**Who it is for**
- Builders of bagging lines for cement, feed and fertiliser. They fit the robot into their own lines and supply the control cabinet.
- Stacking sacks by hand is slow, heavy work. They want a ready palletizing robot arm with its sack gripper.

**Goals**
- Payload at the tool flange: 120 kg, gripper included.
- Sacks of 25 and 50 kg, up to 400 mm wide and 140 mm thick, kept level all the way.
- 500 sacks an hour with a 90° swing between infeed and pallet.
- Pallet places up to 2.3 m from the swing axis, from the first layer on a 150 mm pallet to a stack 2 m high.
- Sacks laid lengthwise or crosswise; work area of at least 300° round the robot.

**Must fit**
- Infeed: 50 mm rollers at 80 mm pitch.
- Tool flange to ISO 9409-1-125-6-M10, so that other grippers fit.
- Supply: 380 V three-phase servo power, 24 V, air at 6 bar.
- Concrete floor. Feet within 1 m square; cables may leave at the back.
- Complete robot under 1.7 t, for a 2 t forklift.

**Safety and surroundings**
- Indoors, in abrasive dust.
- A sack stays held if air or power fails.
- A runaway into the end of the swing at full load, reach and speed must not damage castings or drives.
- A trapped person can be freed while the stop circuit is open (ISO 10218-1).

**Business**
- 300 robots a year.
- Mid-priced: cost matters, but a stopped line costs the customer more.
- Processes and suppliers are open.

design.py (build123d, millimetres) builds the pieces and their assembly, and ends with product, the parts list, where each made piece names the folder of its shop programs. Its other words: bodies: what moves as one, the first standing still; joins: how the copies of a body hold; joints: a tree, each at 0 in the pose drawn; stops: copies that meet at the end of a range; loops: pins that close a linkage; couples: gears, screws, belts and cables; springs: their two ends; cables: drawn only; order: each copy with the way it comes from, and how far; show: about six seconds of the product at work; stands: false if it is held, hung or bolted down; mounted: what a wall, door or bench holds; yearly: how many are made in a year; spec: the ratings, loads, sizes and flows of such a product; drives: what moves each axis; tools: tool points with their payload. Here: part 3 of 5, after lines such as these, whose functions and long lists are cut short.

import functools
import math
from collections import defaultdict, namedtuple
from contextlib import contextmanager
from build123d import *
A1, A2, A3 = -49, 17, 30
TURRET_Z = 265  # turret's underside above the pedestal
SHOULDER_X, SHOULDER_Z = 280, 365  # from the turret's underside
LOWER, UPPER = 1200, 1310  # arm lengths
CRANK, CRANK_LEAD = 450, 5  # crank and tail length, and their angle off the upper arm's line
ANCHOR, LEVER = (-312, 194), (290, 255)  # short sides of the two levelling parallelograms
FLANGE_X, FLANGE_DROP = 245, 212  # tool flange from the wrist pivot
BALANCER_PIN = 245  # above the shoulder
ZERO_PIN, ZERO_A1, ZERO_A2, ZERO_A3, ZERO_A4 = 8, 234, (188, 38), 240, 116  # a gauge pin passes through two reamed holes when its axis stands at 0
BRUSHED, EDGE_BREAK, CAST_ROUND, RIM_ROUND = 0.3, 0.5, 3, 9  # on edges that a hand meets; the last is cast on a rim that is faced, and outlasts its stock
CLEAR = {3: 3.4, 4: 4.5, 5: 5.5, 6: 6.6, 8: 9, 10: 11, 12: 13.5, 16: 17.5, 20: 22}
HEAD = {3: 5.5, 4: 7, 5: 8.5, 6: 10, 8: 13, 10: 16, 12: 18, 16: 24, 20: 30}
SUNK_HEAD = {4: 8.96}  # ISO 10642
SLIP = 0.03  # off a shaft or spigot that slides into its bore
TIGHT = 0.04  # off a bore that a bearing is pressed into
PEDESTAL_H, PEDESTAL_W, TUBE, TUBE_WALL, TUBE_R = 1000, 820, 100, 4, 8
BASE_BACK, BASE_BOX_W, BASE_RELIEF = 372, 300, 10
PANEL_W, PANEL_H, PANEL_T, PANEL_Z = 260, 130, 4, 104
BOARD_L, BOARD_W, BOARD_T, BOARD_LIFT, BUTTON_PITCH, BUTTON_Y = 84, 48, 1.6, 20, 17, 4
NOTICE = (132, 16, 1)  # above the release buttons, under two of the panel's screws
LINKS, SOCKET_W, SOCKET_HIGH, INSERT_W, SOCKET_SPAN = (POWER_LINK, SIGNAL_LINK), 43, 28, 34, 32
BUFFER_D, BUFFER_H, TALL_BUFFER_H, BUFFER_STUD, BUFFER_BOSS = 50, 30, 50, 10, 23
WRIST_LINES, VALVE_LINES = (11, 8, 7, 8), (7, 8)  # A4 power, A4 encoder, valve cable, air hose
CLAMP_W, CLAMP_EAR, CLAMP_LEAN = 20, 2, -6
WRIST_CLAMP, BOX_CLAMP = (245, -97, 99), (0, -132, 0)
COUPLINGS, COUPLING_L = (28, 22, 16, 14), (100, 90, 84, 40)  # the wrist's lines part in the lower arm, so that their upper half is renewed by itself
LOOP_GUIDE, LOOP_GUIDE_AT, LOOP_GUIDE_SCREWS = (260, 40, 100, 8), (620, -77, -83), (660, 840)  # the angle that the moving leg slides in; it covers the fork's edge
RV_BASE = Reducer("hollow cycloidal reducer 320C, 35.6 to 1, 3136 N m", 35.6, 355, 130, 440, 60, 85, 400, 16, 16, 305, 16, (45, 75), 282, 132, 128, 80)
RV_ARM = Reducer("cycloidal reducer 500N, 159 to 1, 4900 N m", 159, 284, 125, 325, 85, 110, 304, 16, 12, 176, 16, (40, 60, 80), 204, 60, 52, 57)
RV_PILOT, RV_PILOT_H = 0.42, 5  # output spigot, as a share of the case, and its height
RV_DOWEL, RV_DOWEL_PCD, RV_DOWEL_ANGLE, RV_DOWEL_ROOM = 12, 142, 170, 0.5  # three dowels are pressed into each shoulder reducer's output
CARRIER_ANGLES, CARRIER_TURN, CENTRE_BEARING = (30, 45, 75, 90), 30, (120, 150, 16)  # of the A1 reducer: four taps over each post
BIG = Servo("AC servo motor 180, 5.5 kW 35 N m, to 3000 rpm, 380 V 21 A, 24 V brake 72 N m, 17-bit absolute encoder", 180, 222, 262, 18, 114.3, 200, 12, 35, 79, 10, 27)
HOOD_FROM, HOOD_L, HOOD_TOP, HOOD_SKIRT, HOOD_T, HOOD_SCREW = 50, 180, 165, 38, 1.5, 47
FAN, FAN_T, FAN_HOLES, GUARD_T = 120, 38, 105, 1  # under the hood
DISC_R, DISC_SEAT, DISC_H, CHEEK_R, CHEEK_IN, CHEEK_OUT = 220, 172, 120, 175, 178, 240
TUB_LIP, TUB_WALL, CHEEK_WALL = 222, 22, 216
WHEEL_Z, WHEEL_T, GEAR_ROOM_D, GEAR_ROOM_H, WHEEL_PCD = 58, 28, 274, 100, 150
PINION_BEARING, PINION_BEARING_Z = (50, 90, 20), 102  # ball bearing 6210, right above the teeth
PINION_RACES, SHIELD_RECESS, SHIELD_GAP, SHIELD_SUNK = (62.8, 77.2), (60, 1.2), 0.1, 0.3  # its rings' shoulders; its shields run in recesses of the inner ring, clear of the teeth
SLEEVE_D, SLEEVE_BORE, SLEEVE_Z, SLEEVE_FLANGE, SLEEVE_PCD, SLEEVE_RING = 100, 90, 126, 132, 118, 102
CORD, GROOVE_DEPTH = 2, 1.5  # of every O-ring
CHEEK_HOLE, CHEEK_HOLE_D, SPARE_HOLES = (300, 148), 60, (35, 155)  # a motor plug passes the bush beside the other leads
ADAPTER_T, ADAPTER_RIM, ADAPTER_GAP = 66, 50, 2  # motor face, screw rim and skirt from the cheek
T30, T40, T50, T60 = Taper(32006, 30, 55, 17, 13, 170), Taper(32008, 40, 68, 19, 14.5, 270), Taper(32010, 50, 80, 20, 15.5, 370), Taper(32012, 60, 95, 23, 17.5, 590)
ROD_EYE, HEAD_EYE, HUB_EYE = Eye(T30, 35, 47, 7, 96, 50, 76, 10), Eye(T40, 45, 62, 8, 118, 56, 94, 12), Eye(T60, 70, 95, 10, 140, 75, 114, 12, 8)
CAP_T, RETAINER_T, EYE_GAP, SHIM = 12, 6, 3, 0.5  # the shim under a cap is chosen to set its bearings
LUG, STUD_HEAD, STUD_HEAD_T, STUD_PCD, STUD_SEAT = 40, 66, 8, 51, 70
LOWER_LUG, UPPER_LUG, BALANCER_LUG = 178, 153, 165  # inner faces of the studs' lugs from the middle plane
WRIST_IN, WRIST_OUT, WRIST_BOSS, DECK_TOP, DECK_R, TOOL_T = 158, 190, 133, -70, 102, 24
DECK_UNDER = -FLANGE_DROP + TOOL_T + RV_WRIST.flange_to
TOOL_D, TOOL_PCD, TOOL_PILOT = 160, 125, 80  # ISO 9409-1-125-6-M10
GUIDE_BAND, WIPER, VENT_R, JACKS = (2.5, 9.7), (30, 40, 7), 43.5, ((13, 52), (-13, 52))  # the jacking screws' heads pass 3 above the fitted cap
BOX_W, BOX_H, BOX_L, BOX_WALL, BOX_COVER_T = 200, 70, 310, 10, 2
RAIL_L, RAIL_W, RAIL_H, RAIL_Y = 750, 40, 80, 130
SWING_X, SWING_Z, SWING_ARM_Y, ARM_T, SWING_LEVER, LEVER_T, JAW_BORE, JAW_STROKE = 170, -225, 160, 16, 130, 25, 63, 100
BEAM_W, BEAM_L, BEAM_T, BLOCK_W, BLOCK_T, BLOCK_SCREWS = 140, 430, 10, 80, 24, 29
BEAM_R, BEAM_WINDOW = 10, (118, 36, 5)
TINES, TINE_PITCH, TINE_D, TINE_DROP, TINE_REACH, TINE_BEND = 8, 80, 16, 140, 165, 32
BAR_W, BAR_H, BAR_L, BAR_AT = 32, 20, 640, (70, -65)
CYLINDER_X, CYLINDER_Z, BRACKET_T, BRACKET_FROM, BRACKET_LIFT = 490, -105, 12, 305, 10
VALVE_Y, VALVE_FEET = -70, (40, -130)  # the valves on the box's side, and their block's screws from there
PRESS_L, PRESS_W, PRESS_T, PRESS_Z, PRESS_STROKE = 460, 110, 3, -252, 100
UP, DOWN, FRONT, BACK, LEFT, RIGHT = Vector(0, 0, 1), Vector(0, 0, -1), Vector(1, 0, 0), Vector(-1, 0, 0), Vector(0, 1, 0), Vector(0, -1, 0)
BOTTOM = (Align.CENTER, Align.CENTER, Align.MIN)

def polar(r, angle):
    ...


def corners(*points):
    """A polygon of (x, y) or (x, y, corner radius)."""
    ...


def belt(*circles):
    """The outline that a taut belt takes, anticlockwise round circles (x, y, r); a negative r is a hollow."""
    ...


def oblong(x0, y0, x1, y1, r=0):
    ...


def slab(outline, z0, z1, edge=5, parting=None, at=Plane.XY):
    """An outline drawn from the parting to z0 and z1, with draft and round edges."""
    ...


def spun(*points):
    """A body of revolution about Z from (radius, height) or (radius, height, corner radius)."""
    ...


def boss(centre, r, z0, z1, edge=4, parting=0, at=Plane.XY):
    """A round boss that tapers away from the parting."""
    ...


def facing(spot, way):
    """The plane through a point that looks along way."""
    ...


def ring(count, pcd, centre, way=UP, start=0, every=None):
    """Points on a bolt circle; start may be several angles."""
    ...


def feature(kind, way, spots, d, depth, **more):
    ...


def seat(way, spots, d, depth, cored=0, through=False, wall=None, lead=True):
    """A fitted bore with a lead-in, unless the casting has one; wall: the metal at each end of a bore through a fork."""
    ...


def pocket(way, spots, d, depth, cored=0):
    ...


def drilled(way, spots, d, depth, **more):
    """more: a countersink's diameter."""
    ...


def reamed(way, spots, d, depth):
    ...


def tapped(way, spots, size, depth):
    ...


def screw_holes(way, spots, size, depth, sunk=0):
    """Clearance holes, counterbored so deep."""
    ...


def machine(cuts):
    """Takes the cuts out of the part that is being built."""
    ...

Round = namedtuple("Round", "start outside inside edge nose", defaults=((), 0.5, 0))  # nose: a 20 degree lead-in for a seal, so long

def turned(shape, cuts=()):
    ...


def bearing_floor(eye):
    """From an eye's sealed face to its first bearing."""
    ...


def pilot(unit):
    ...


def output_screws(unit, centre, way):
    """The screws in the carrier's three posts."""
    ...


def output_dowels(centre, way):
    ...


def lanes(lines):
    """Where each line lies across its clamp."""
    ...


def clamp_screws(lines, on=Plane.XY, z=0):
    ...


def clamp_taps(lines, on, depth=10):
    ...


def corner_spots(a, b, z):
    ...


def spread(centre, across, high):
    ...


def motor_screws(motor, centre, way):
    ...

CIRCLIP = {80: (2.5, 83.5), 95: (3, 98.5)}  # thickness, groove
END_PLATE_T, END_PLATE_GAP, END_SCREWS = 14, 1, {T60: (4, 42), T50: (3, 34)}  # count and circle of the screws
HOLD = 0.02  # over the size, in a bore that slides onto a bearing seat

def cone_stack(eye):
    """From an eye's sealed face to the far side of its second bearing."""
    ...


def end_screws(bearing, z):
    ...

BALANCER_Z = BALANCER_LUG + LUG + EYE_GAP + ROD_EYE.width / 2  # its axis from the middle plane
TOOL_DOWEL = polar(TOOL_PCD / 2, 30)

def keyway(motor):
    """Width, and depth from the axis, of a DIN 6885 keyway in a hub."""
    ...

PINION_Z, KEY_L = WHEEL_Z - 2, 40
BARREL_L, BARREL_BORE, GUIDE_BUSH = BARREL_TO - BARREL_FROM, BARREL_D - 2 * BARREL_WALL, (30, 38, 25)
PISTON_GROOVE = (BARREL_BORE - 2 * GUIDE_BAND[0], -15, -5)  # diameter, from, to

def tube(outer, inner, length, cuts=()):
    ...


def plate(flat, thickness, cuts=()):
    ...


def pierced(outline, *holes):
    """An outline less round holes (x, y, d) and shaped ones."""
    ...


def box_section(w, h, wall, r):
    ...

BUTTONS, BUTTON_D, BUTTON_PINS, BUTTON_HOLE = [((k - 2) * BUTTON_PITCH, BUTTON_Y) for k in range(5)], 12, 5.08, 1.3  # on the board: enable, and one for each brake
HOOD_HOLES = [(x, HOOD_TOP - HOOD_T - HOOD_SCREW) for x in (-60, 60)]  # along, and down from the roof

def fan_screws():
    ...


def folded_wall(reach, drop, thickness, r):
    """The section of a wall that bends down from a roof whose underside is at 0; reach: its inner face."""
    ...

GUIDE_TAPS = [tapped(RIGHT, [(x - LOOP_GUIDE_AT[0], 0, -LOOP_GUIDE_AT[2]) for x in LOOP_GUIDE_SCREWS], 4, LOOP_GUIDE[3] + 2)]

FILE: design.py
def make_loop_guide():
    length, w, h, wall = LOOP_GUIDE
    with BuildPart() as guide:
        extrude(Plane.YZ * corners((0, 0), (w, 0), (w, wall), (wall, wall), (wall, h), (0, h)), length, dir=FRONT)
        machine(GUIDE_TAPS)
    return guide.part


# ---- Gripper frame
RAIL_TOP, RAIL_UNDER = -BOX_H, -BOX_H - RAIL_H
BOX_SCREWS, PRESS_SCREWS, VALVE_SCREWS = corner_spots(70, RAIL_Y, -BOX_H), corner_spots(33, 20, -BOX_H), [Vector(-BOX_W / 2, VALVE_Y - x, -BOX_H / 2) for x in VALVE_FEET]
BOX_SEAT = Plane(BOX_CLAMP, x_dir=BACK, z_dir=UP)
BOX_ENDS, COVER_SCREWS = [facing(way * BOX_L / 2 + DOWN * BOX_H / 2, way) for way in (LEFT, RIGHT)], spread((0, 0), BOX_W - BOX_WALL, BOX_H - BOX_WALL)

BOX_CUTS = [reamed(UP, (0, ZERO_A4, 0), ZERO_PIN, BOX_WALL + 1), seat(UP, (0, 0, 0), TOOL_PILOT - 0.1, BOX_WALL + 1), drilled(UP, ring(6, TOOL_PCD, (0, 0, 0)), CLEAR[10], BOX_WALL + 1), reamed(UP, TOOL_DOWEL, 10, BOX_WALL + 1),
            drilled(DOWN, ring(6, TOOL_PCD, (0, 0, -BOX_H)), 19, BOX_WALL + 1), tapped(DOWN, BOX_SCREWS, 8, BOX_WALL + 6), tapped(DOWN, PRESS_SCREWS, 6, BOX_WALL + 3),
            tapped(BACK, VALVE_SCREWS, 5, BOX_WALL + 2), clamp_taps(VALVE_LINES, BOX_SEAT, BOX_WALL + 2), *[tapped(end.z_dir, [end.from_local_coords(p) for p in COVER_SCREWS], 4, 8) for end in BOX_ENDS]]


def make_gripper_box():
    with BuildPart() as box:
        extrude(Plane.XZ * Pos(0, -BOX_H / 2) * box_section(BOX_W, BOX_H, BOX_WALL, 0), BOX_L / 2, both=True)
        machine(BOX_CUTS)
    return box.part


def box_cover_flat():
    return pierced(oblong(-BOX_W / 2, -BOX_H / 2, BOX_W / 2, BOX_H / 2, 2), *[(*p, CLEAR[4]) for p in COVER_SCREWS])


def make_box_cover():
    return plate(box_cover_flat(), BOX_COVER_T)


def rail_section():
    """The 40 x 80 profile's outline with its four T-slots, and its three voids between two webs that bear the screws."""
    w, h = RAIL_W / 2, RAIL_H / 2
    flank = [(w - 11, 6), (w - 7, 10), (w - 4, 10), (w - 4, 4.1), (w - EDGE_BREAK, 4.1), (w, 4.1 + EDGE_BREAK)]
    slot = [(y, -z) for y, z in flank[::-1]] + flank
    side = [(w - 2, -h), (w, 2 - h)] + [(y, z + mid) for mid in (-h / 2, h / 2) for y, z in slot] + [(w, h - 2), (w - 2, h)]
    voids = [[(-a, mid - b), (a, mid - b), (a, mid + b), (-a, mid + b)] for a, b, mid in ((6, 11, -22), (6, 6, 0), (6, 11, 22))]
    return side + [(-y, -z) for y, z in side], voids


BRACKET_X = (BRACKET_FROM + RAIL_L / 2) / 2
RAIL_HOLES = [drilled(UP, [(side * x, 0, RAIL_H / 2) for side in (-1, 1) for x in (70, SWING_X - BLOCK_SCREWS, SWING_X + BLOCK_SCREWS, BRACKET_X - 18, BRACKET_X + 18)], CLEAR[8], RAIL_H + 1)]


def make_gripper_rail():
    """Its ends are brushed as it leaves the saw."""
    outline, voids = rail_section()
    with BuildPart() as rail:
        extrude(Plane.YZ * pierced(corners(*outline), *[corners(*v) for v in voids]), RAIL_L / 2, both=True)
        chamfer(rail.edges().filter_by(Plane.YZ), BRUSHED)
        machine(RAIL_HOLES)
    return rail.part


def beam_flat():
    """The window lets the swing lever through."""
    w, l, r = BEAM_WINDOW
    return pierced(oblong(-BEAM_W / 2, -BEAM_L / 2, BEAM_W / 2, BEAM_L / 2, BEAM_R), oblong(-w / 2, -l / 2, w / 2, l / 2, r),
                   *[(s.X, s.Y, CLEAR[8]) for s in corner_spots(BLOCK_SCREWS, RAIL_Y, 0)])


def make_gripper_beam():
    with BuildPart() as beam:
        extrude(beam_flat(), BEAM_T, dir=UP)
        chamfer([edge for edge in beam.edges().filter_by(Plane.XY) if not edge.is_closed], EDGE_BREAK)
    return beam.part


BRACKET_SCREWS, PIVOT_SCREWS = [s + Vector(BRACKET_X, 0, 0) for s in corner_spots(18, RAIL_Y, 0)], [Vector(CYLINDER_X + x, y, 0) for x in (-14, 14) for y in (-33, 33)]
BRACKET_TAPS = [tapped(DOWN, BRACKET_SCREWS, 8, BRACKET_T + 3), tapped(DOWN, PIVOT_SCREWS, 6, BRACKET_T + 3)]


def bracket_flat():
    y, end = RAIL_Y + RAIL_W / 2, RAIL_L / 2
    half = [(BRACKET_FROM, y, 5), (end, y, 5), (end, 60, 20), (CYLINDER_X - 40, 43, 20), (CYLINDER_X + 26, 43, 8)]
    return corners(*[(x, -y, r) for x, y, r in half], *half[::-1])


def make_cylinder_bracket():
    return plate(bracket_flat(), BRACKET_T, BRACKET_TAPS)


def bracket_pad_flat():
    half = BRACKET_X - BRACKET_FROM
    return pierced(oblong(-half, -RAIL_W / 2, half, RAIL_W / 2, 5), *[(s.X - BRACKET_X, 0, CLEAR[8]) for s in BRACKET_SCREWS[::2]])


def make_bracket_pad():
    return plate(bracket_pad_flat(), BRACKET_LIFT)


# ---- Jaws: X outward, Y up, Z along the swing shaft
SWING_BEARING, SWING_D, SWING_KEY, SWING_KEY_L, LEVER_KEY_L, HUB_KEYWAY = (25, 47, 12), 30, 8, 25, 36, 3.3
BLOCK_TOP, BLOCK_UNDER, BLOCK_IN = RAIL_UNDER - BEAM_T - SWING_Z, -35, RAIL_Y - BLOCK_T / 2
BLOCK_CUTS = [seat(DOWN, (0, 0, 0), SWING_BEARING[1] - TIGHT / 2, SWING_BEARING[2]), pocket(DOWN, (0, 0, SWING_BEARING[2]), 38, BLOCK_T - SWING_BEARING[2] + 0.5),
              tapped(LEFT, [(x, BLOCK_TOP, BLOCK_T / 2) for x in (-BLOCK_SCREWS, BLOCK_SCREWS)], 8, 24)]
SHAFT_END, JOURNAL = SWING_ARM_Y + ARM_T / 2 + 8, SWING_BEARING[0] + 0.01
SWING_SHAFT = Round(-SHAFT_END, ((JOURNAL, -BLOCK_IN), (SWING_D, BLOCK_IN), (JOURNAL, SHAFT_END)))
SHAFT_KEYS = [Vector(d / 2 - 4, 0, z) for d, z in ((SWING_BEARING[0], -SWING_ARM_Y), (SWING_D, 0), (SWING_BEARING[0], SWING_ARM_Y))]
KEY_SEATS = [feature("keyseat", FRONT, s + FRONT * 4, SWING_KEY, 4, length=SWING_KEY_L if s.Z else LEVER_KEY_L) for s in SHAFT_KEYS]
LEVER_ANGLE = math.degrees(math.asin(JAW_STROKE / 2 / SWING_LEVER))
LEVER_TIP = polar(SWING_LEVER, 90 - LEVER_ANGLE)
HUB_OUTSIDE, FINGER = 30, BAR_AT[0] + BAR_W / 2
ARM_CUTS = [seat(UP, (0, 0, ARM_T), JOURNAL + SLIP, ARM_T, SWING_BEARING[0] - 1, True), tapped(BACK, (-HUB_OUTSIDE, 0, ARM_T / 2), 6, HUB_OUTSIDE - 9),
            tapped(BACK, (FINGER, BAR_AT[1], ARM_T / 2), 8, 24)]
LEVER_CUTS = [seat(UP, (0, 0, LEVER_T), SWING_D + SLIP, LEVER_T, SWING_D - 1, True), reamed(UP, (LEVER_TIP.X, LEVER_TIP.Y, LEVER_T), 12, LEVER_T + 1),
              tapped(BACK, (-HUB_OUTSIDE, 0, LEVER_T / 2), 6, HUB_OUTSIDE - 11)]


def make_bearing_block():
    return plate(oblong(-BLOCK_W / 2, BLOCK_UNDER, BLOCK_W / 2, BLOCK_TOP), BLOCK_T, BLOCK_CUTS)


def make_swing_shaft():
    return turned(SWING_SHAFT, KEY_SEATS)


def arm_flat():
    top = BAR_AT[1] + BAR_H / 2
    return pierced(corners((-HUB_OUTSIDE, 34, 28), (-HUB_OUTSIDE, -30, 28), (40, -30, 14), (56, top, 2), (FINGER, top), (FINGER, -112, 4), (FINGER + 20, -112, 10), (FINGER + 20, -25, 40), (55, 34, 40)),
                   (0, 0, SWING_BEARING[0] - 1))


def lever_flat():
    return pierced(belt((0, 0, HUB_OUTSIDE), (LEVER_TIP.X, LEVER_TIP.Y, 14)), (0, 0, SWING_D - 1))


def keyed(flat, thickness, bore, cuts):
    with BuildPart() as piece:
        extrude(flat, thickness, dir=UP)
        machine(cuts)
        extrude(oblong(0, -SWING_KEY / 2, bore / 2 + HUB_KEYWAY, SWING_KEY / 2), thickness, dir=UP, mode=Mode.SUBTRACT)
    return piece.part


def make_swing_arm():
    return keyed(arm_flat(), ARM_T, SWING_BEARING[0], ARM_CUTS)


def make_swing_lever():
    return keyed(lever_flat(), LEVER_T, SWING_D, LEVER_CUTS)


TINE_SPOTS = [(k - (TINES - 1) / 2) * TINE_PITCH for k in range(TINES)]
BAR_HOLES = [drilled(LEFT, [(0, BAR_H / 2, z) for z in TINE_SPOTS], 16.5, BAR_H + 1), drilled(BACK, [(-BAR_W / 2, 0, z) for z in (-SWING_ARM_Y, SWING_ARM_Y)], CLEAR[8], BAR_W + 1)]
TINE_CHAMFER, TINE_TOP, TINE_THREAD = 1.5, 22, 46  # above the bar's middle, and the length of its M16 thread


def make_tine_bar():
    """Its ends are brushed as it leaves the saw."""
    with BuildPart() as bar:
        Box(BAR_W, BAR_H, BAR_L)
        chamfer(bar.edges().filter_by(Plane.XY), BRUSHED)
        machine(BAR_HOLES)
    return bar.part


def make_tine():
    with BuildPart() as tine:
        with BuildLine():
            FilletPolyline((0, TINE_TOP), (0, -TINE_DROP), (-TINE_REACH, -TINE_DROP), radius=TINE_BEND)
        with BuildSketch(Plane.XZ.offset(-TINE_TOP)):
            Circle(TINE_D / 2)
        sweep()
        chamfer([tine.edges().sort_by(Axis.X)[0], tine.edges().sort_by(Axis.Y)[-1]], TINE_CHAMFER)
    return tine.part


PRESS_LIP, PRESS_BEND, PRESS_HOLES = 20, 3, [(0, y) for y in (-36, 0, 36)]


def make_press_plate():
    """A shallow channel, open upward; the sack meets Z = 0. Its outline is brushed after cutting."""
    flat = PRESS_W / 2 - PRESS_T - PRESS_BEND
    with BuildPart() as press:
        extrude(pierced(oblong(-flat, -PRESS_L / 2, flat, PRESS_L / 2), *[(*p, CLEAR[8]) for p in PRESS_HOLES]), PRESS_T, dir=UP)
        for turn in (0, 180):
            extrude(Pos(0, 0, PRESS_T) * Rot(180, 0, turn) * (Plane.XZ * folded_wall(flat + PRESS_BEND, PRESS_LIP - PRESS_T, PRESS_T, PRESS_BEND)), PRESS_L / 2, both=True)
        ends = press.faces().sort_by(Axis.Y)
        chamfer({edge for cut in (ends[0], ends[-1], *press.faces().group_by(Axis.Z)[-1]) for edge in cut.edges()}, BRUSHED)
    return press.part


# ==== Bought parts: screws, bearings and seals
SOCKET_KEY, BUTTON_HEAD, BOLT_HEAD = {3: 2.5, 4: 3, 5: 4, 6: 5, 8: 6, 10: 8, 12: 10, 16: 14, 20: 17}, {3: 5.7, 4: 7.6, 5: 9.5, 8: 14}, {10: 6.4, 12: 7.5}


def shank(d, length):
    return [(0, -length), (d / 2 - 0.6, -length), (d / 2, 0.6 - length), (d / 2, 0)]


def hexagon(across, z=0):
    return Pos(0, 0, z) * corners(*[tuple(polar(across / math.sqrt(3), 60 * k))[:2] for k in range(6)])


def keyed_head(outline, key, depth):
    """A turned screw with a hexagon socket in its top."""
    with BuildPart() as screw:
        add(spun(*outline))
        extrude(hexagon(key, outline[-1][1]), depth, dir=DOWN, mode=Mode.SUBTRACT)
    return screw.part


def make_cap_screw(d, length):
    r = HEAD[d] / 2
    return keyed_head(shank(d, length) + [(r, 0), (r, 0.9 * d), (r - 0.1 * d, d), (0, d)], SOCKET_KEY[d], 0.55 * d)


def make_button_screw(d, length):
    r = BUTTON_HEAD[d] / 2
    return keyed_head(shank(d, length) + [(r, 0), (r, 0.08 * d), (0.8 * r, 0.33 * d), (0.42 * r, 0.55 * d), (0, 0.55 * d)], 0.6 * d, 0.35 * d)


def make_set_screw(d, length):
    return keyed_head(shank(d, length) + [(0, 0)], d / 2, 0.6 * d)


def make_countersunk_screw(d, length):
    r = SUNK_HEAD[d] / 2
    return keyed_head(shank(d, length)[:-1] + [(d / 2, d / 2 - r), (r, 0), (0, 0)], 2.5, 0.4 * d)


def make_shoulder_screw():
    return keyed_head([(r, z - FORK - CHEEK) for r, z in shank(10, 16)] + [(5.98, -FORK - CHEEK), (5.98, 0), (9, 0), (9, 8), (8, 9), (0, 9)], 6, 5)


def make_bolt(d, length):
    with BuildPart() as bolt:
        add(spun(*shank(d, length), (0, 0)))
        extrude(hexagon(HEAD[d]), BOLT_HEAD[d], dir=UP)
    return bolt.part


def make_nut(d, across, height):
    return plate(pierced(hexagon(across), (0, 0, d)), height)


def make_threaded_rod(d, length):
    return spun(*shank(d, length), (0, 0))


def make_dowel(d, length):
    return spun((0, 0), (0.4 * d, 0), (d / 2, 0.1 * d), (d / 2, length - 0.1 * d), (0.4 * d, length), (0, length))


def key_outline(width, length):
    return belt(*[(0, side * (length - width) / 2, width / 2) for side in (-1, 1)])


def make_key(width, height, length):
    return plate(key_outline(width, length), height)


def make_eye_bolt():
    with BuildPart() as bolt:
        add(spun(*shank(16, 27), (17.5, 0), (17.5, 5.4), (4, 12), (0, 12)))
        with Locations(Location((0, 0, 30.5), (90, 0, 0))):
            Torus(24.5, 7)
    return bolt.part


def make_grease_nipple():
    with BuildPart() as nipple:
        add(spun(*shank(6, 5.5), (3, 3), (2.45, 4.4), (2.45, 5.8), (3.25, 6.8), (3.25, 7.9), (1.6, 10.5), (0, 10.5)))
        extrude(hexagon(7), 3, dir=UP)
    return nipple.part


def make_buffer(height):
    return spun(*shank(BUFFER_STUD, 10), (BUFFER_D / 2, 0), (BUFFER_D / 2, height, 4), (0, height))


def make_breather():
    with BuildPart() as breather:
        add(spun(*shank(6, 5.5), (3.5, 0), (3.5, 3), (2.5, 11), (0, 11)))
        extrude(hexagon(8), 3, dir=UP)
    return breather.part


def make_wiper():
    """Drawn at its free size, so lip and rim press."""
    r, outer, width = WIPER[0] / 2 - 0.3, WIPER[1] / 2 + 0.15, WIPER[2]
    return spun((r + 1.5, 0), (outer - 0.5, 0), (outer, 0.5), (outer, width), (r + 2.5, width), (r + 1, width + 3), (r, width + 3), (r + 1.5, width - 2))


def make_guide_band():
    """A split ring, which is spread over the piston into its groove."""
    return plate(pierced(Face(Wire.make_circle(BARREL_BORE / 2 - 0.03)), (0, 0, PISTON_GROOVE[0]), oblong(0, -2, BARREL_BORE, 2)), GUIDE_BAND[1])


def make_circlip(bore):
    thick, groove = CIRCLIP[bore]
    r, wide = groove / 2 - 0.02, 0.085 * bore
    with BuildPart() as clip:
        with BuildSketch():
            Circle(r)
            with Locations((0.2 * wide, 0)):  # the ring thins toward its lugs
                Circle(r - 0.8 * wide, mode=Mode.SUBTRACT)
            add(oblong(r - 1.25 * wide, -1.7 * wide, r - 0.4 * wide, 1.7 * wide))
            add(oblong(0, -0.7 * wide, r + 1, 0.7 * wide), mode=Mode.SUBTRACT)
            with Locations(*[(r - 0.75 * wide, side * 1.2 * wide) for side in (1, -1)]):
                Circle(1.5, mode=Mode.SUBTRACT)
        extrude(amount=thick)
    return clip.part


SHIM_BORE = {T30.od: 45, T40.od: 55, T40.bore: 28}


def make_shim(outer):
    return tube(outer - 0.2, SHIM_BORE[outer], SHIM)


def make_cup(bearing):
    """The outer ring of a taper roller bearing, its back on Z = 0."""
    r, h = bearing.bore / 2, (bearing.od - bearing.bore) / 2
    return spun((r + 0.58 * h, 0), (r + h - 0.5, 0), (r + h, 0.5), (r + h, bearing.cup), (r + 0.84 * h, bearing.cup))


def make_cone(bearing):
    """The inner ring with its rollers and cage as one body."""
    r, h, w = bearing.bore / 2, (bearing.od - bearing.bore) / 2, bearing.width
    race = [(r + h * (0.58 + 0.26 * z / bearing.cup) - 0.04, z) for z in (0.12 * w, 0.8 * w)]
    return spun((r + 0.5, 0), (r + 0.27 * h, 0), (r + 0.27 * h, 0.2 * w), *race, (r + 0.55 * h, 0.9 * w), (r + 0.55 * h, w), (r + 0.5, w), (r, w - 0.5), (r, 0.5))


def make_shaft_seal(shaft, bore, width):
    """Drawn at its free size, so lip and rim press. Its back lies on Z = 0 and its lip points to the grease."""
    r, outer = shaft / 2 - 0.4, bore / 2 + 0.15
    return spun((r + 1, 0), (outer - 0.5, 0), (outer, 0.5), (outer, width), (outer - 1.5, width), (outer - 1.5, 1.8), (r + 2.6, 1.8), (r + 2.6, width - 1), (r + 1, width - 1), (r, width - 2.2), (r + 1, 2.5))


def make_end_cover():
    """Drawn at its free size: its rubber rim presses in the bore."""
    r = T50.od / 2 + 0.4
    return spun((0, 8), (r - 2, 8), (r - 2, 0), (r - 0.5, 0), (r, 0.5), (r, 10), (0, 10))


def make_o_ring(bore):
    with BuildPart() as seal:
        Torus(bore / 2 + CORD / 2, CORD / 2)
    return seal.part


def o_ring_groove(bore):
    return tube(bore + 2.7 * CORD, bore, GROOVE_DEPTH)


def make_ball_bearing(bore, outer, width):
    """Both rings and the balls as one body, inside a sealed unit."""
    middle, ball = (bore + outer) / 4, min(0.3 * (outer - bore) / 2, 0.45 * width)
    with BuildPart() as bearing:
        add([tube(outer, 2 * (middle + 0.7 * ball), width), tube(2 * (middle - 0.7 * ball), bore + 0.04, width)])
        with Locations((0, 0, width / 2)), PolarLocations(middle, min(int(2 * middle / ball), 24)):
            Sphere(ball)
    return bearing.part


def make_inner_ring(bearing, ball, count):
    """The inner ring of a ball bearing, with its balls."""
    bore, outer, width = bearing
    with BuildPart() as race:
        add(tube((bore + outer) / 2 - 0.6 * ball, bore, width))
        with Locations((0, 0, width / 2)), PolarLocations((bore + outer) / 4, count):
            Sphere(ball / 2 - 0.02)
    return race.part


def make_outer_ring(bearing, ball):
    bore, outer, width = bearing
    with BuildPart() as race:
        add(tube(outer, (bore + outer) / 2 + 0.6 * ball, width))
        with Locations((0, 0, width / 2)):
            Torus((bore + outer) / 4, ball / 2, mode=Mode.SUBTRACT)
    return race.part


def make_pinion_bearing_inner_ring():
    (bore, _, width), (recess, depth) = PINION_BEARING, SHIELD_RECESS
    with BuildPart() as race:
        add(tube(recess, bore, width))
        add(Pos(0, 0, depth) * tube(PINION_RACES[0], bore, width - 2 * depth))
    return race.part


def make_pinion_bearing_outer_ring():
    """The ring with its balls and shields as one body."""
    (_, outer, width), (recess, depth) = PINION_BEARING, SHIELD_RECESS
    with BuildPart() as race:
        add(tube(outer, recess + SHIELD_GAP, width))
        machine([pocket(way, (0, 0, z), PINION_RACES[1], SHIELD_SUNK) for way, z in ((DOWN, 0), (UP, width))])
        with Locations((0, 0, width / 2)):
            Cylinder((PINION_RACES[0] + SHIELD_GAP) / 2, width - 2 * depth + SHIELD_GAP, mode=Mode.SUBTRACT)
    return race.part


# ==== Cycloidal reducers: Z runs from the output face to the motor. Gear teeth are left off and the discs clear the pins
PINS, ECCENTRIC, CASE_RING = 40, 1.5, 7  # the last: the O-ring behind the flange
Inside = namedtuple("Inside", "front hub race pins discs crank pinion planets bearing posts")


def inside(unit):
    c, hollow = unit.case, unit is RV_BASE
    front = 30 if hollow else 3
    middle, half = (front + 0.03 * c + unit.length) / 2, min(0.09 * c, (unit.length - front) / 2 - 0.085 * c)
    return Inside(front, 0.39 * c, 0.455 * c, 0.44 * c, (middle - half, middle, middle + half), (0.29 if hollow else 0.21) * c, unit.sleeve / 2 if hollow else 0.055 * c, (6, 6 + 0.045 * c), 0.06 * c,
                  0.31 * c if hollow else unit.out_pcd / 2)


def posts(unit, grow=0):
    return [belt(*[(*tuple(polar(inside(unit).posts, turn + a))[:2], 0.06 * unit.case + grow) for a in (min(unit.out_angles), max(unit.out_angles))]) for turn in (0, 120, 240)]


def cranks(unit, z=0):
    return ring(3, 2 * inside(unit).crank, (0, 0, z))


def flange_screws(unit, z):
    return ring(unit.screws, unit.pcd, (0, 0, z), UP, 0 if unit is RV_BASE else 180 / unit.screws)


def make_reducer_case(unit):
    s, r, flange = inside(unit), (unit.case - SLIP) / 2, (unit.flange - SLIP) / 2
    with BuildPart() as case:
        add(spun((s.race, s.front), (r - 1, s.front), (r, s.front + 1), (r, unit.flange_from), (flange, unit.flange_from), (flange, unit.flange_to), (r, unit.flange_to), (r, unit.length - 1),
                 (r - 1, unit.length), (s.race, unit.length), (s.race, s.discs[2]), (s.pins, s.discs[2]), (s.pins, s.discs[0]), (s.race, s.discs[0])))
        with Locations((0, 0, s.discs[1])), PolarLocations(s.pins, PINS):
            Cylinder(0.012 * unit.case, s.discs[2] - s.discs[0])
        add(Pos(0, 0, unit.flange_to + CASE_RING - 0.7 * CORD) * tube(unit.case + 1, unit.case - 2 * GROOVE_DEPTH, 1.4 * CORD), mode=Mode.SUBTRACT)
        machine([pocket(UP, flange_screws(unit, unit.flange_to), CLEAR[unit.screw], unit.flange_to - unit.flange_from)])
    return case.part


def make_reducer_seal(unit):
    return make_shaft_seal(2 * inside(unit).hub - 1, 2 * inside(unit).race + 0.1, 0.03 * unit.case)


def make_reducer_o_ring(unit):
    """It lies in the case's rear pilot."""
    return make_o_ring(unit.case - 2 * GROOVE_DEPTH)


def make_main_bearing(unit):
    return make_ball_bearing(2 * inside(unit).hub, 2 * inside(unit).race, inside(unit).bearing)


CARRIER_TAPS, CENTRE_BEARINGS = ring(3, RV_BASE.out_pcd, (0, 0, 0), UP, CARRIER_ANGLES), (26, RV_BASE.length - CENTRE_BEARING[2])


def make_reducer_carrier(unit):
    s, hollow = inside(unit), unit is RV_BASE
    spigot = (GEAR_ROOM_D + 6 if hollow else pilot(unit)) - SLIP
    with BuildPart() as carrier:
        add([tube(2 * s.hub, 0, s.discs[0]), Pos(0, 0, s.discs[2]) * tube(2 * s.hub, 0, unit.length - s.discs[2]), Pos(0, 0, -RV_PILOT_H) * tube(spigot, spigot - 20, RV_PILOT_H)])
        extrude(posts(unit), unit.length, dir=UP)
        if hollow:
            add(tube(unit.case - 15, 0, s.front - 2))
        add(o_ring_groove(unit.o_ring), mode=Mode.SUBTRACT)
        machine([pocket(DOWN, (0, 0, 0), unit.bore, unit.length), pocket(DOWN, cranks(unit, s.planets[0] - 1), 2 * (s.crank - s.pinion) + 1, s.planets[1] - s.planets[0] + 2),
                 pocket(UP, cranks(unit, unit.length), 0.1 * unit.case + 0.04, unit.length - s.planets[1])])
        top = output_screws(unit, (0, 0, unit.length), UP)
        machine([pocket(DOWN, CARRIER_TAPS, unit.out_screw, 25)] if hollow else screw_holes(UP, top, unit.out_screw, unit.length, unit.out_screw))
        if hollow:
            machine([pocket(DOWN, [(0, 0, z) for z in CENTRE_BEARINGS], *CENTRE_BEARING[1:])])
        if unit is RV_ARM:
            machine([pocket(DOWN, output_dowels((0, 0, 0), UP), RV_DOWEL, 13)])
    return carrier.part


def make_cycloid_disc(unit):
    s = inside(unit)
    tip, lobes_ = s.pins - 0.012 * unit.case - ECCENTRIC - 0.2, PINS - 1
    rim = Face(Wire([Edge.make_three_point_arc(*[polar(tip - ECCENTRIC * (1 - (-1) ** k * (j == 1)), 180 * (k + j / 2) / lobes_) for j in range(3)]) for k in range(2 * lobes_)]))
    return plate(pierced(rim, (0, 0, unit.bore + 2 * ECCENTRIC), *posts(unit, 2), *[(c.X, c.Y, 0.15 * unit.case) for c in cranks(unit)]), s.discs[1] - s.discs[0] - 1)


def make_reducer_crankshaft(unit):
    s = inside(unit)
    with BuildPart() as shaft:
        add(Pos(0, 0, s.planets[0]) * tube(2 * (s.crank - s.pinion) - 1, 0, s.planets[1] - s.planets[0]))
        add(Pos(0, 0, s.planets[0]) * tube(0.1 * unit.case, 0, unit.length - s.planets[0] - 2))
        add([Pos(side * ECCENTRIC, 0, z + 0.5) * tube(0.15 * unit.case, 0, s.discs[1] - s.discs[0] - 1) for side, z in zip((1, -1), s.discs)])
    return shaft.part


def shaft_screw(motor):
    """Size and length of the screw in a motor shaft's end, and the length that it clamps."""
    return (10, 50, 30) if motor is BIG else (6, 30, 18)


def motor_face(unit):
    """From a reducer's output face to its motor's flange."""
    return unit.flange_from + ADAPTER_T if unit is RV_ARM else unit.flange_to + DECK_TOP - DECK_UNDER


def make_input_gear(unit, motor):
    s, (screw, _, grip), (width, depth) = inside(unit), shaft_screw(motor), keyway(motor)
    seat_z, top = motor_face(unit) - motor.shaft_l, motor_face(unit) - 6
    with BuildPart() as gear:
        add(turned(Round(s.planets[0] - 2, ((2 * s.pinion, seat_z - 10), (unit.sleeve, top)), ((HEAD[screw] + 1, seat_z - grip), (CLEAR[screw], seat_z), (motor.shaft + HOLD, top)))))
        extrude(Pos(0, 0, top) * oblong(0, -width / 2, depth, width / 2), top - seat_z - 4, dir=DOWN, mode=Mode.SUBTRACT)
    return gear.part


CENTRE_TAPS, CENTRE_FLANGE_T = ring(6, WHEEL_PCD, (0, 0, -WHEEL_Z)), 14


def make_centre_gear():
    shape = Round(-WHEEL_Z - WHEEL_T, ((RV_BASE.sleeve, -WHEEL_Z), (WHEEL_PCD + 20, CENTRE_FLANGE_T - WHEEL_Z), (RV_BASE.sleeve, CENTRE_BEARINGS[0]), (CENTRE_BEARING[0], RV_BASE.length),
                                       (RV_BASE.sleeve, RV_BASE.length + 5)), ((SLEEVE_D + 4, RV_BASE.length + 5),))
    return turned(shape, [pocket(DOWN, CENTRE_TAPS, 8, CENTRE_FLANGE_T)])


# ==== Servo motors: Z runs from the flange to the encoder, and the sockets look along -Y
POWER_PLUG, SIGNAL_PLUG, SOCKET_H = 30, 22, 16  # threads of the coupling nuts
Bays = namedtuple("Bays", "front stator rear brake encoder journal bearing o_ring")


def bays(motor):
    """Where the parts lie along a motor."""
    b, journal = motor.body, motor.shaft + 5
    return Bays((2, 0.1 * b), (0.16 * b, 0.66 * b), (0.7 * b, 0.7 * b + 0.1 * b - 2), (0.82 * b, 0.96 * b), (b + 2, motor.length - 6), journal, 2 * journal, 125 if motor is BIG else 115)


def sockets(motor):
    """Foot and thread of the power socket and of the encoder socket."""
    return (Vector(0, -motor.side / 2, 0.8 * motor.body), POWER_PLUG), (Vector(0, -0.28 * motor.side, (motor.body + motor.length) / 2), SIGNAL_PLUG)


def hood_taps():
    return [(way * (BIG.side / 2) + UP.cross(way) * side * HOOD_SCREW + UP * (HOOD_FROM + HOOD_L / 2 + x), way) for way in (FRONT, LEFT, BACK, RIGHT) for side in (1, -1) for x, _ in HOOD_HOLES]


def make_motor_frame(motor):
    a, flute, s = motor.side / 2, motor.pcd / 2 / math.sqrt(2) - HEAD[motor.screw] / 2 - 5, bays(motor)
    cap, room = 0.28 * motor.side, 0.38 * motor.side
    quarter = [(a, flute, 3), (flute, flute, 12), (flute, a, 3)]
    with BuildPart() as frame:
        extrude(pierced(oblong(-a, -a, a, a, 12), *[(p.X, p.Y, CLEAR[motor.screw]) for p in motor_screws(motor, (0, 0, 0), UP)]), motor.flange, dir=UP)
        extrude(corners(*[(*tuple(Vector(x, y).rotate(Axis.Z, turn))[:2], r) for turn in (0, 90, 180, 270) for x, y, r in quarter]), motor.body, dir=UP)
        add(spun((0, -5), (motor.pilot / 2 - 1, -5), ((motor.pilot - SLIP) / 2, -4), ((motor.pilot - SLIP) / 2, 1), (cap, 1), (cap, motor.length, 6), (0, motor.length)))
        for foot, thread in sockets(motor):
            add(facing(foot, RIGHT).location * spun((0, -6), (thread / 2, -6), (thread / 2, SOCKET_H), (0, SOCKET_H)))
        add(spun((0, -6), (s.journal / 2 + 0.2, -6), (s.journal / 2 + 0.2, s.front[0]), (s.bearing / 2, s.front[0]), (s.bearing / 2, s.front[1] + 3), (room, s.front[1] + 3), (room, s.rear[0]),
                 (s.bearing / 2, s.rear[0]), (s.bearing / 2, s.brake[0]), (room, s.brake[0]), (room, s.brake[1]), (10, s.brake[1]), (10, s.encoder[0]), (cap - 6.5, s.encoder[0]),
                 (cap - 6.5, s.encoder[1] + 2), (0, s.encoder[1] + 2)), mode=Mode.SUBTRACT)
        add(o_ring_groove(s.o_ring), mode=Mode.SUBTRACT)
        machine([pocket(way, spot, 5, 12) for spot, way in hood_taps() if motor is BIG])
    return frame.part


def make_motor_stator(motor):
    """The lamination stack with the end turns of its winding."""
    (z0, z1), outer, bore = bays(motor).stator, 0.38 * motor.side, 0.23 * motor.side
    turn = 0.1 * (z1 - z0)
    return spun((bore + 4, z0, 4), (outer - 7, z0, 4), (outer - 7, z0 + turn), (outer, z0 + turn), (outer, z1 - turn), (outer - 7, z1 - turn), (outer - 7, z1, 4), (bore + 4, z1, 4),
                (bore + 4, z1 - turn), (bore, z1 - turn), (bore, z0 + turn), (bore + 4, z0 + turn))


def motor_key(motor):
    """Height and length of a motor's key, and the middle of its seat's floor."""
    height, length, sunk = (8, KEY_L, 5) if motor is BIG else (6, 28, 3.5)
    return height, length, Vector(motor.shaft / 2 - sunk, 0, -10 - length / 2)


def make_motor_rotor(motor):
    s, (screw, length, grip), (height, long, floor) = bays(motor), shaft_screw(motor), motor_key(motor)
    turn = 0.1 * (s.stator[1] - s.stator[0])
    shape = Round(-motor.shaft_l, ((motor.shaft, -5), (s.journal, s.stator[0] + turn), (0.46 * motor.side - 1.5, s.stator[1] - turn), (s.journal, s.brake[1] - 1), (9, s.encoder[1] - 4)))
    return turned(shape, [pocket(DOWN, (0, 0, -motor.shaft_l), screw, length - grip + 6), feature("keyseat", FRONT, floor + FRONT * height, motor.key, height, length=long)])


def make_motor_bearing(motor):
    s = bays(motor)
    return make_ball_bearing(s.journal, s.bearing, s.front[1] - s.front[0])


def make_motor_brake(motor):
    s = bays(motor)
    return turned(Round(s.brake[0], ((0.7 * motor.side, s.brake[0] + 5), (0.6 * motor.side, s.brake[0] + 9), (0.7 * motor.side, s.brake[1])), ((s.journal + 1, s.brake[1]),)))


def make_motor_encoder(motor):
    s = bays(motor)
    return turned(Round(s.encoder[0], ((48, s.encoder[1]),), ((9.1, s.encoder[1] - 3), (0, s.encoder[1]))))


def plug_outlet(thread, angled):
    """Where the cable leaves a plug, and its way."""
    return (Vector(1.3 * thread, 0, 1.1 * thread), FRONT) if angled else (Vector(0, 0, 1.8 * thread), UP)


def make_plug(thread, angled):
    r, (end, way) = thread / 2, plug_outlet(thread, angled)
    with BuildPart() as plug:
        add(spun((r, 0), (r + 4, 0, 1), (r + 4, 14, 1), (r - 1, 14), (r - 1, 1.1 * thread + (r - 1) * angled, 0.6 * r * angled), (0, 1.1 * thread + (r - 1) * angled), (0, 10), (r, 10)))
        add(facing(end, way).location * spun((0, -0.9 * thread), (r - 3, -0.9 * thread), (r - 3, -10), (r - 1, -10), (r - 1, -3), (r - 4, 0), (0, 0)))
    return plug.part


def make_fan():
    """Frame and rotor as one body, simplified. Its intake lies on Z = 0."""
    half = FAN / 2
    with BuildPart() as fan:
        for z in (0, FAN_T - 5):
            extrude(Pos(0, 0, z) * pierced(oblong(-half, -half, half, half, 6), (0, 0, FAN - 4.4), *[(*p, 4) for p in fan_screws()]), 5, dir=UP)
        add([tube(FAN - 0.4, FAN - 4.4, FAN_T), Pos(0, 0, 1) * tube(54, 0, FAN_T - 1)])
        with Locations((0, 0, FAN_T - 2)), PolarLocations(42, 4):
            Box(33, 4, 4)
        with Locations((0, 0, 17)), PolarLocations(38, 5):
            Box(30, 40, 1.5, rotation=(38, 0, 0))
    return fan.part


def make_finger_guard():
    slots = [belt((3 - half, y, 3), (half - 3, y, 3)) for y in range(-45, 46, 10) for half in [math.sqrt(56 ** 2 - y * y)]]
    return plate(pierced(oblong(-FAN / 2, -FAN / 2, FAN / 2, FAN / 2, 3), *[(*p, CLEAR[4]) for p in fan_screws()], *slots), GUARD_T)


# ==== Electrical fittings: each stands on Z = 0
def insert_outline(link, play=0):
    w, l = INSERT_W / 2 + play, link.insert / 2 + play
    return oblong(-w, -l, w, l, 2)


def make_base_socket(link):
    w, l, h = SOCKET_W, link.length, SOCKET_HIGH
    with BuildPart() as housing:
        extrude(pierced(oblong(-w / 2, -l / 2 - 10, w / 2, l / 2 + 10, 4), *[(*p, CLEAR[4]) for p in spread((0, 0), SOCKET_SPAN, link.screws)]), 4, dir=UP)
        extrude(oblong(-w / 2, -l / 2, w / 2, l / 2, 5), h, dir=UP)
        extrude(insert_outline(link), 15, dir=DOWN)
        extrude(Pos(0, 0, h) * insert_outline(link), 12, dir=DOWN, mode=Mode.SUBTRACT)
        with Locations((0, l / 2, h - 8), (0, -l / 2, h - 8)):  # the locking levers
            Box(16, 6, 14)
    return housing.part


def make_base_plug(link):
    w, l, r = SOCKET_W, link.length, link.gland / 2 - 2
    with BuildPart() as hood:
        add(slab(oblong(-w / 2, -l / 2, w / 2, l / 2, 8), 0, link.hood, 6, 0))
        extrude(insert_outline(link, -0.1), 11, dir=DOWN)
        extrude(hexagon(link.gland, link.hood), 8, dir=UP)
        add(spun((0, link.hood), (r, link.hood), (r, link.hood + link.gland_l, 5), (0, link.hood + link.gland_l)))
    return hood.part


def make_coupling(k):
    """Both halves of an in-line connector, with their cable grips, as one body."""
    r, half, neck = COUPLINGS[k] / 2, COUPLING_L[k] / 2, WRIST_LINES[k] / 2 + 1
    side = [(r, CLAMP_W / 2 + 2), (r - 1, CLAMP_W / 2 + 2), (r - 1, 0.75 * half), (neck, half), (0, half)]
    return spun(*[(x, -z) for x, z in side[::-1]], *side)


SMALL_PLUG_L, SMALL_SOCKET_H = {8: 32, 12: 44}, 8  # moulded plugs M8 and M12


def make_small_plug(thread):
    r, length = thread / 2, SMALL_PLUG_L[thread]
    return spun((r, 1), (r + 1.5, 1), (r + 1.5, 12), (r + 1, 12), (r + 1, 0.7 * length), (r - 1.5, length), (0, length), (0, SMALL_SOCKET_H), (r, SMALL_SOCKET_H))


def make_air_union():
    with BuildPart() as union:
        add(spun((4, -24), (8, -24), (8, 14), (4, 14)))
        extrude(pierced(hexagon(19), (0, 0, 8)), 6, dir=UP)
    return union.part


def make_battery_box():
    with BuildPart() as box:
        extrude(pierced(oblong(-38, -8, 38, 8, 4), *[(*p, CLEAR[4]) for p in spread((0, 0), 64, 0)]), 4, dir=UP)
        add(slab(oblong(-27, -17, 27, 17, 4), 0, 20, 2, 0))
    return box.part


RING_TERMINAL_HOLE = 6.4  # hole in the ring
RING_TERMINAL_B = 12  # ring's outer diameter
RING_TERMINAL_T = 1  # ring thickness
RING_TERMINAL_F = 13  # from the stud's axis to the sleeve
RING_TERMINAL_H = 13.5  # sleeve length
RING_TERMINAL_BARREL = 5.6  # barrel's outer diameter; its bore is BARREL - 2 T
RING_TERMINAL_BARRELL = 6.2  # barrel length
RING_TERMINAL_SLEEVE = 6.7  # sleeve diameter before crimping


def make_ring_terminal_terminal():
    with BuildPart() as terminal:
        with BuildSketch():
            Circle(RING_TERMINAL_B / 2)
            with Locations((RING_TERMINAL_F / 2 - 0.1, 0)):
                Rectangle(RING_TERMINAL_F - 0.2, 0.85 * RING_TERMINAL_BARREL)  # the neck, which runs into the barrel
            Circle(RING_TERMINAL_HOLE / 2, mode=Mode.SUBTRACT)
        extrude(amount=RING_TERMINAL_T)
        with BuildSketch(Plane.YZ.offset(RING_TERMINAL_F - 0.8)):
            with Locations((0, RING_TERMINAL_BARREL / 2)):
                Circle(RING_TERMINAL_BARREL / 2)
                Circle(RING_TERMINAL_BARREL / 2 - RING_TERMINAL_T, mode=Mode.SUBTRACT)
        extrude(amount=RING_TERMINAL_BARRELL)
    return terminal.part

def make_ring_terminal_sleeve():
    with BuildPart() as sleeve:
        with BuildSketch(Plane.YZ.offset(RING_TERMINAL_F)):
            with Locations((0, RING_TERMINAL_BARREL / 2)):
                Circle(RING_TERMINAL_SLEEVE / 2)
                Circle(RING_TERMINAL_BARREL / 2 + 0.03, mode=Mode.SUBTRACT)
        extrude(amount=RING_TERMINAL_H)
        fillet(sleeve.edges().filter_by(GeomType.CIRCLE).group_by(Axis.X)[-1].sort_by(SortBy.RADIUS)[-1], 0.2)
    return sleeve.part


def make_cable_bush():
    """Drawn at its free size: its barrel presses in the hole."""
    r, wall = CHEEK_HOLE_D / 2, CHEEK_OUT - 2 - CHEEK_WALL
    return spun((r - 2.5, -wall), (r - 0.7, -wall), (r + 0.3, 2 - wall), (r + 0.3, 0), (r + 4, 0), (r + 4, 3, 1.5), (r - 2.5, 3, 2))


def make_standoff():
    return make_nut(3, 5.5, BOARD_LIFT)


def make_release_notice():
    l, w, t = NOTICE
    return plate(pierced(oblong(-l / 2, -w / 2, l / 2, w / 2, 3), *[(*p, CLEAR[6]) for p in spread((0, 0), PANEL_W / 2 - 10, 0)]), t)


def make_release_button():
    """It stands in the panel, with its two pins through the board."""
    back = PANEL_T + BOARD_LIFT
    with BuildPart() as button:
        add(spun((0, 4 - back), (BUTTON_D / 2, 4 - back), (BUTTON_D / 2, 0), (7.5, 0), (7.5, 2.5, 1), (4.5, 2.5), (4.5, 2), (0, 2)))
        add([Pos(side * BUTTON_PINS / 2, 0, -back - 3) * tube(1, 0, 8) for side in (1, -1)])
    return button.part


def make_sleeve_bush():
    """Drawn at its free size: its barrel presses in the cable sleeve."""
    r = SLEEVE_BORE / 2
    return spun((r - 2.5, -12), (r - 0.7, -12), (r + 0.3, -10), (r + 0.3, 0), (r + 2, 0), (r + 2, 4, 1), (r - 2.5, 4, 3))


def clamp_height(lines):
    return max(lines) + 5


def make_cable_clamp(lines):
    """Steel saddle and rubber cushion as one body, as they are drawn down on the lines."""
    screw, high = clamp_screws(lines)[0].Y, clamp_height(lines)
    side = [(screw + 4.5, 0), (screw + 4.5, CLAMP_EAR), (screw - 5, CLAMP_EAR), (screw - 5, high, 4)]
    with BuildPart() as clamp:
        extrude(Plane.YZ * pierced(corners(*side, *[(-p[0], *p[1:]) for p in side[::-1]]), *[(y, high / 2, d) for y, d in zip(lanes(lines), lines)]), CLAMP_W / 2, both=True)
        machine([pocket(UP, clamp_screws(lines, z=CLAMP_EAR), CLEAR[5], CLAMP_EAR)])
    return clamp.part


# ==== Pneumatics. The jaw cylinder runs along Z from its rear eye; its pins lie along Y
CYLINDER_PINS, CHEEK, FORK = CYLINDER_X - SWING_X - LEVER_TIP.X, 14, LEVER_T + 1
CYLINDER_BODY, CYLINDER_ROOM, CYLINDER_PORTS = (20, 200), (45, 45 + 25 + JAW_STROKE), (33, 185)
PRESS_BODY, PRESS_PORTS, PRESS_FOOT, PRESS_END = 165, (-30, -145), 8, PRESS_Z + PRESS_T + BOX_H
VALVE_OUTLETS = [Vector(y, z, 62) for y in (-24, 0, 24) for z in (-12, 12)]
VALVE_INPUTS, VALVE_SOCKET = [facing(Vector(x, y, 26), UP) for x in (-66, -86, -106) for y in (12, -12)], facing(Vector(25, 38, 26), FRONT)
JAW_R, SWITCH = JAW_BORE / 2 + 3.5, (8, 26, 7)  # a reed switch senses each end of each stroke
JAW_SWITCHES, PRESS_SWITCHES = [facing(Vector(0, -JAW_R, z), RIGHT) for z in (62, 153)], [facing(Vector(-24, 40, z), BACK) for z in (-35, -130)]


def fitting(spot, way, d=13):
    """A push-in fitting, 14 high."""
    return facing(spot, way).location * spun((0, -6), (d / 2, -6), (d / 2, 10), (d / 2 - 1.5, 10), (d / 2 - 1.5, 14), (0, 14))


def pin_cheeks(outline):
    """A fork whose one cheek takes a shoulder screw's shoulder and the other its thread."""
    return [Plane.XZ.offset(z) * plate(pierced(outline, (0, 0, d)), CHEEK) for z, d in ((FORK / 2, 12), (-FORK / 2 - CHEEK, 10))]


def make_jaw_cylinder():
    """The boss on its rear cover holds the end lock: a sprung pawl that drops into the piston when the jaw is shut, and is lifted by the air that opens it."""
    (z0, z1), (rear, front), r = CYLINDER_BODY, CYLINDER_ROOM, JAW_R
    with BuildPart() as barrel:
        add(spun((0, z0), (r, z0, 3), (r, rear), (r - 1, rear), (r - 1, front), (r, front), (r, z1, 3), (18, z1), (18, z1 + 18), (10.03, z1 + 18),
                 (10.03, front), (JAW_BORE / 2, front), (JAW_BORE / 2, rear), (0, rear)))
        add(boss((0, 0), 10, -6, 14, 2, -6, facing(Vector(0, -r, CYLINDER_PORTS[0]), RIGHT)))
        add([on.location * FLIP * plate(switch_outline(), 2) for on in JAW_SWITCHES])
        extrude(Plane.XZ * pierced(corners((-14, z0 + 2), (-14, -14, 13), (14, -14, 13), (14, z0 + 2)), (0, 0, 12.03)), FORK / 2 - 0.25, both=True)
        add([fitting((0, r, z), LEFT) for z in CYLINDER_PORTS])
    return barrel.part


def make_jaw_piston():
    z, root = CYLINDER_ROOM[0], CYLINDER_PINS - 46
    with BuildPart() as rod:
        add(spun((0, z), (JAW_BORE / 2 - 0.05, z), (JAW_BORE / 2 - 0.05, z + 25), (10, z + 25), (10, root + 2), (0, root + 2)))
        add([Pos(0, 0, CYLINDER_PINS) * cheek for cheek in pin_cheeks(corners((-13, -46), (13, -46), (13, 13, 12), (-13, 13, 12)))])
        with Locations((0, 0, root)):
            Box(26, FORK + 2 * CHEEK, 18, align=BOTTOM)
    return rod.part


def switch_outline():
    w, l, _ = SWITCH
    return oblong(-w / 2, -l / 2, w / 2, l / 2, 2)


def make_reed_switch():
    return plate(switch_outline(), SWITCH[2])


def make_pivot_bracket():
    top = RAIL_TOP + BRACKET_LIFT - CYLINDER_Z
    with BuildPart() as bracket:
        add(pin_cheeks(corners((-14, top - 1), (-14, -14, 13), (14, -14, 13), (14, top - 1))))
        extrude(Pos(0, 0, top) * pierced(oblong(-21, -40, 21, 40, 4), *[(p.X - CYLINDER_X, p.Y, CLEAR[6]) for p in PIVOT_SCREWS]), 5, dir=DOWN)
    return bracket.part


def make_press_cylinder():
    """It hangs from Z = 0, a guide rod on each side of its piston."""
    floor = -PRESS_BODY + 20
    with BuildPart() as body:
        extrude(pierced(oblong(-40, -28, 40, 28, 4), *[(p.X, p.Y, CLEAR[6]) for p in PRESS_SCREWS]), PRESS_FOOT, dir=DOWN)
        extrude(oblong(-24, -55, 24, 55, 5), PRESS_BODY, dir=DOWN)
        machine([pocket(DOWN, (0, 0, floor), 32, PRESS_STROKE + 25), pocket(DOWN, [(*p, -PRESS_BODY) for p in PRESS_HOLES], 16.06, PRESS_BODY - 20)])
        add([fitting((-24, -46, z), BACK, 11) for z in PRESS_PORTS])
    return body.part


def make_press_slide():
    top = -PRESS_BODY + 20 + PRESS_STROKE + 25
    with BuildPart() as slide:
        extrude(Pos(0, 0, PRESS_END) * oblong(-22, -53, 22, 53, 4), 12, dir=UP)
        add([Pos(*p, PRESS_END) * tube(16, 0, top - PRESS_END - 2) for p in PRESS_HOLES] + [Pos(0, 0, top - 25) * tube(31.9, 0, 25)])
        machine([pocket(DOWN, [(*p, PRESS_END) for p in PRESS_HOLES], 8, 14)])
    return slide.part


def make_valve_block():
    """A manifold with one valve for the jaws and one for the press plate, and an input module for the switches. One socket serves them all."""
    with BuildPart() as block:
        extrude(pierced(oblong(VALVE_FEET[1] - 8, -24, VALVE_FEET[0] + 8, 24, 3), *[(x, 0, CLEAR[5]) for x in VALVE_FEET]), 8, dir=UP)
        extrude(oblong(VALVE_FEET[1] + 10, -22, -30, 22, 2), 26, dir=UP)
        add([on.location * tube(8, 0, SMALL_SOCKET_H) for on in VALVE_INPUTS] + [VALVE_SOCKET.location * tube(12, 0, SMALL_SOCKET_H)])
        extrude(oblong(-34, -24, 34, 24, 2), 48, dir=UP)
        with Locations((-14, 24, 26), (14, 24, 26)):
            Box(22, 56, 30)
        add([fitting(p - UP * 14, UP) for p in VALVE_OUTLETS] + [fitting((34, -14, 30), FRONT)])
    return block.part


# ==== Where each link stands
A4, CRANK_ANGLE, FLIP = -A1, 180 - A3 - CRANK_LEAD, Rot(180, 0, 0)
BASE = Pos(0, 0, PEDESTAL_H)
PANEL = BASE * facing(Vector(-BASE_BACK - PANEL_T, 0, PANEL_Z), FRONT).location
TURRET = BASE * Pos(0, 0, TURRET_Z) * Rot(0, 0, A1)
SHOULDER = TURRET * Pos(SHOULDER_X, 0, SHOULDER_Z) * Rot(90, 0, 0)
LOWER_ARM, CRANK_ARM = SHOULDER * Rot(0, 0, 90 - A2), SHOULDER * Rot(0, 0, CRANK_ANGLE)
ELBOW = SHOULDER * Pos(polar(LOWER, 90 - A2))
UPPER_ARM, WRIST = ELBOW * Rot(0, 0, -A3), ELBOW * Pos(polar(UPPER, -A3))
DRIVE_ROD = SHOULDER * Pos(polar(CRANK, CRANK_ANGLE)) * Rot(0, 0, 90 - A2)
EYE_MID = LUG + EYE_GAP + ROD_EYE.width / 2
LOWER_LINK = SHOULDER * Pos(*ANCHOR, -LOWER_LUG - EYE_MID) * Rot(0, 0, 90 - A2) * FLIP
UPPER_LINK = ELBOW * Pos(*LEVER, -UPPER_LUG - EYE_MID) * Rot(0, 0, -A3) * FLIP
PULL = Vector(0, BALANCER_PIN) - polar(LOWER, 90 - A2)
BALANCER = ELBOW * Pos(0, 0, BALANCER_Z) * Rot(0, 0, math.degrees(math.atan2(PULL.Y, PULL.X)))
BARREL = BALANCER * facing(Vector(), FRONT).location
TOOL = WRIST * Pos(FLANGE_X, -FLANGE_DROP) * Rot(-90, 0, 0) * Rot(0, 0, A4)
SIDES = [TOOL, TOOL * Rot(0, 0, 180)]
JAWS = [side * Pos(SWING_X, 0, SWING_Z) * Rot(90, 0, 0) for side in SIDES]
CYLINDERS = [side * Plane((CYLINDER_X, 0, CYLINDER_Z), x_dir=up, z_dir=BACK).location for side, up in zip(SIDES, (DOWN, UP))]
VALVES = TOOL * Plane((-BOX_W / 2, VALVE_Y, -BOX_H / 2), x_dir=RIGHT, z_dir=BACK).location

# ==== Assembly, step by step. Each call notes a copy's place, its body and the way it comes in.
# Socket screws are class 12.9, M16 tightened to 310 N m. Screws, nuts and studs go in with thread locker, grease plugs with thread sealant, and the bearing caps with liquid gasket.
places, bodies, joins, benches, leads = defaultdict(list), defaultdict(list), [], [[]], {}


def spot(frame, point=(0, 0, 0)):
    return [round(v, 4) for v in (frame * Pos(Vector(point))).position]


def heading(frame, way):
    return [round(v, 6) for v in ((frame * Pos(Vector(way))).position - frame.position).normalized()]


def copy_of(name, body, place):
    places[name].append(place)
    bodies[body].append(f"{name}-{len(places[name])}")
    return bodies[body][-1]


def step(copies, frame, way=UP, travel=60):
    benches[-1].append({"put": copies, "from": heading(frame, way), "travel": travel})


def put(name, body, at, way=UP, travel=60, press=None):
    """Brings one copy, or several that don't touch, along way in their own frame."""
    at = at if isinstance(at, list) else [at]
    copies = [copy_of(name, body, place) for place in at]
    step(copies, at[0], way, travel)
    joins.extend([copy, press, "press"] for copy in copies if press)
    return copies[0]


def screws(kind, d, length, body, frame, spots, way, sunk=0):
    put(f"{kind} M{d}x{length}", body, [frame * facing(Vector(s) - way * sunk, way).location for s in spots], UP, length + sunk + 15)


@contextmanager
def aside(name, frame, way=UP, travel=100):
    """What is put inside this block is built on a bench first."""
    benches.append([])
    yield
    group = {"group": name, "steps": benches.pop()}
    benches[-1].append(group)
    step([f"@{name}"], frame, way, travel)


def taper(bearing, at, housing, shaft, way, travel):
    """A taper roller bearing whose cup's back lies at at; housing and shaft are bodies."""
    pair = [copy_of(f"Cup {bearing.name}", housing, at), copy_of(f"Cone {bearing.name}", shaft, at)]
    step(pair, at, way, travel)
    return pair


def seal(sizes, body, at, housing, travel=40):
    return put("Seal {}x{}x{}".format(*sizes), body, at, DOWN if travel > 0 else UP, abs(travel), housing)


def retain(bearing, body, at, travel=40):
    put(f"Retainer {bearing.bore}", body, at, UP, travel)
    if bearing in END_SCREWS:
        screws("Screw", 8, 20, body, at, end_screws(bearing, END_PLATE_T), UP, 8)
    else:  # these cones lie face to face and don't pull on their bolt, which is tightened to 15 N m
        screws("Bolt", *((10, 20) if bearing is T30 else (12, 25)), body, at, [(0, 0, RETAINER_T)], UP)


def close_eye(eye, cap, at, housing):
    put(cap, housing, at * Pos(0, 0, eye.width))
    screws("Screw", 6, 16, housing, at, ring(6, eye.pcd, (0, 0, eye.width + CAP_T)), UP, 6)


def capped_eye(eye, cap, middle, casting, housing, shaft):
    """Fills an eye that hangs on its shaft: seal, two bearings face to face, shim, retainer and cap."""
    at = middle * Pos(0, 0, -eye.width / 2)
    seal((eye.seal_shaft, eye.seal_od, eye.seal_w), housing, at * Pos(0, 0, 2), casting, -eye.width - 10)
    taper(eye.bearing, at * Pos(0, 0, bearing_floor(eye)), housing, shaft, UP, eye.width)
    taper(eye.bearing, at * Pos(0, 0, cone_stack(eye)) * FLIP, housing, shaft, DOWN, eye.width)
    put(f"Shim {eye.bearing.od}", housing, at * Pos(0, 0, cone_stack(eye)), UP, 25)
    retain(eye.bearing, shaft, at * Pos(0, 0, cone_stack(eye)))
    close_eye(eye, cap, at, housing)


def stud(body, frame, head, way):
    """A stud through a lug, whose head looks along way."""
    put("Stud", body, frame * facing(Vector(head), -way).location, DOWN, 95)
    screws("Screw", 6, 16, body, frame, ring(6, STUD_PCD, Vector(head) + way * STUD_HEAD_T, way), way, 4)


def pressed_in(bearing, at, casting, housing, shaft, travel, seal_sizes=None, out=2):
    """A bearing whose cup is pressed in with its back at at, and the seal so far outside its cone."""
    cup, _ = taper(bearing, at, housing, shaft, UP, travel)
    joins.append([cup, casting, "press"])
    if seal_sizes:
        seal(seal_sizes, housing, at * Pos(0, 0, bearing.width + out + seal_sizes[2]) * FLIP, casting, 25)


def back_to_back(bearing, frames, shaft, travel, spacer):
    """Two bearings whose cups lie on circlips in the upper arm, and the spacer between their cones. frames: the cups' backs, each with its seal."""
    for k, (at, seal_sizes) in enumerate(frames):
        if k:
            put(spacer[0], shaft, *spacer[1:])
        joins.append([put(f"Circlip {bearing.od}", "upper arm", at * Pos(0, 0, -CIRCLIP[bearing.od][0]), UP, travel), "Upper arm-1", "snap"])
        pressed_in(bearing, at, "Upper arm-1", "upper arm", shaft, travel, seal_sizes)


def cable_clamp(name, lines, body, frame, on, travel=30):
    put(name, body, frame * on.location, UP, travel)
    screws("Button screw", 5, 10, body, frame, clamp_screws(lines, on, CLAMP_EAR), on.z_dir)
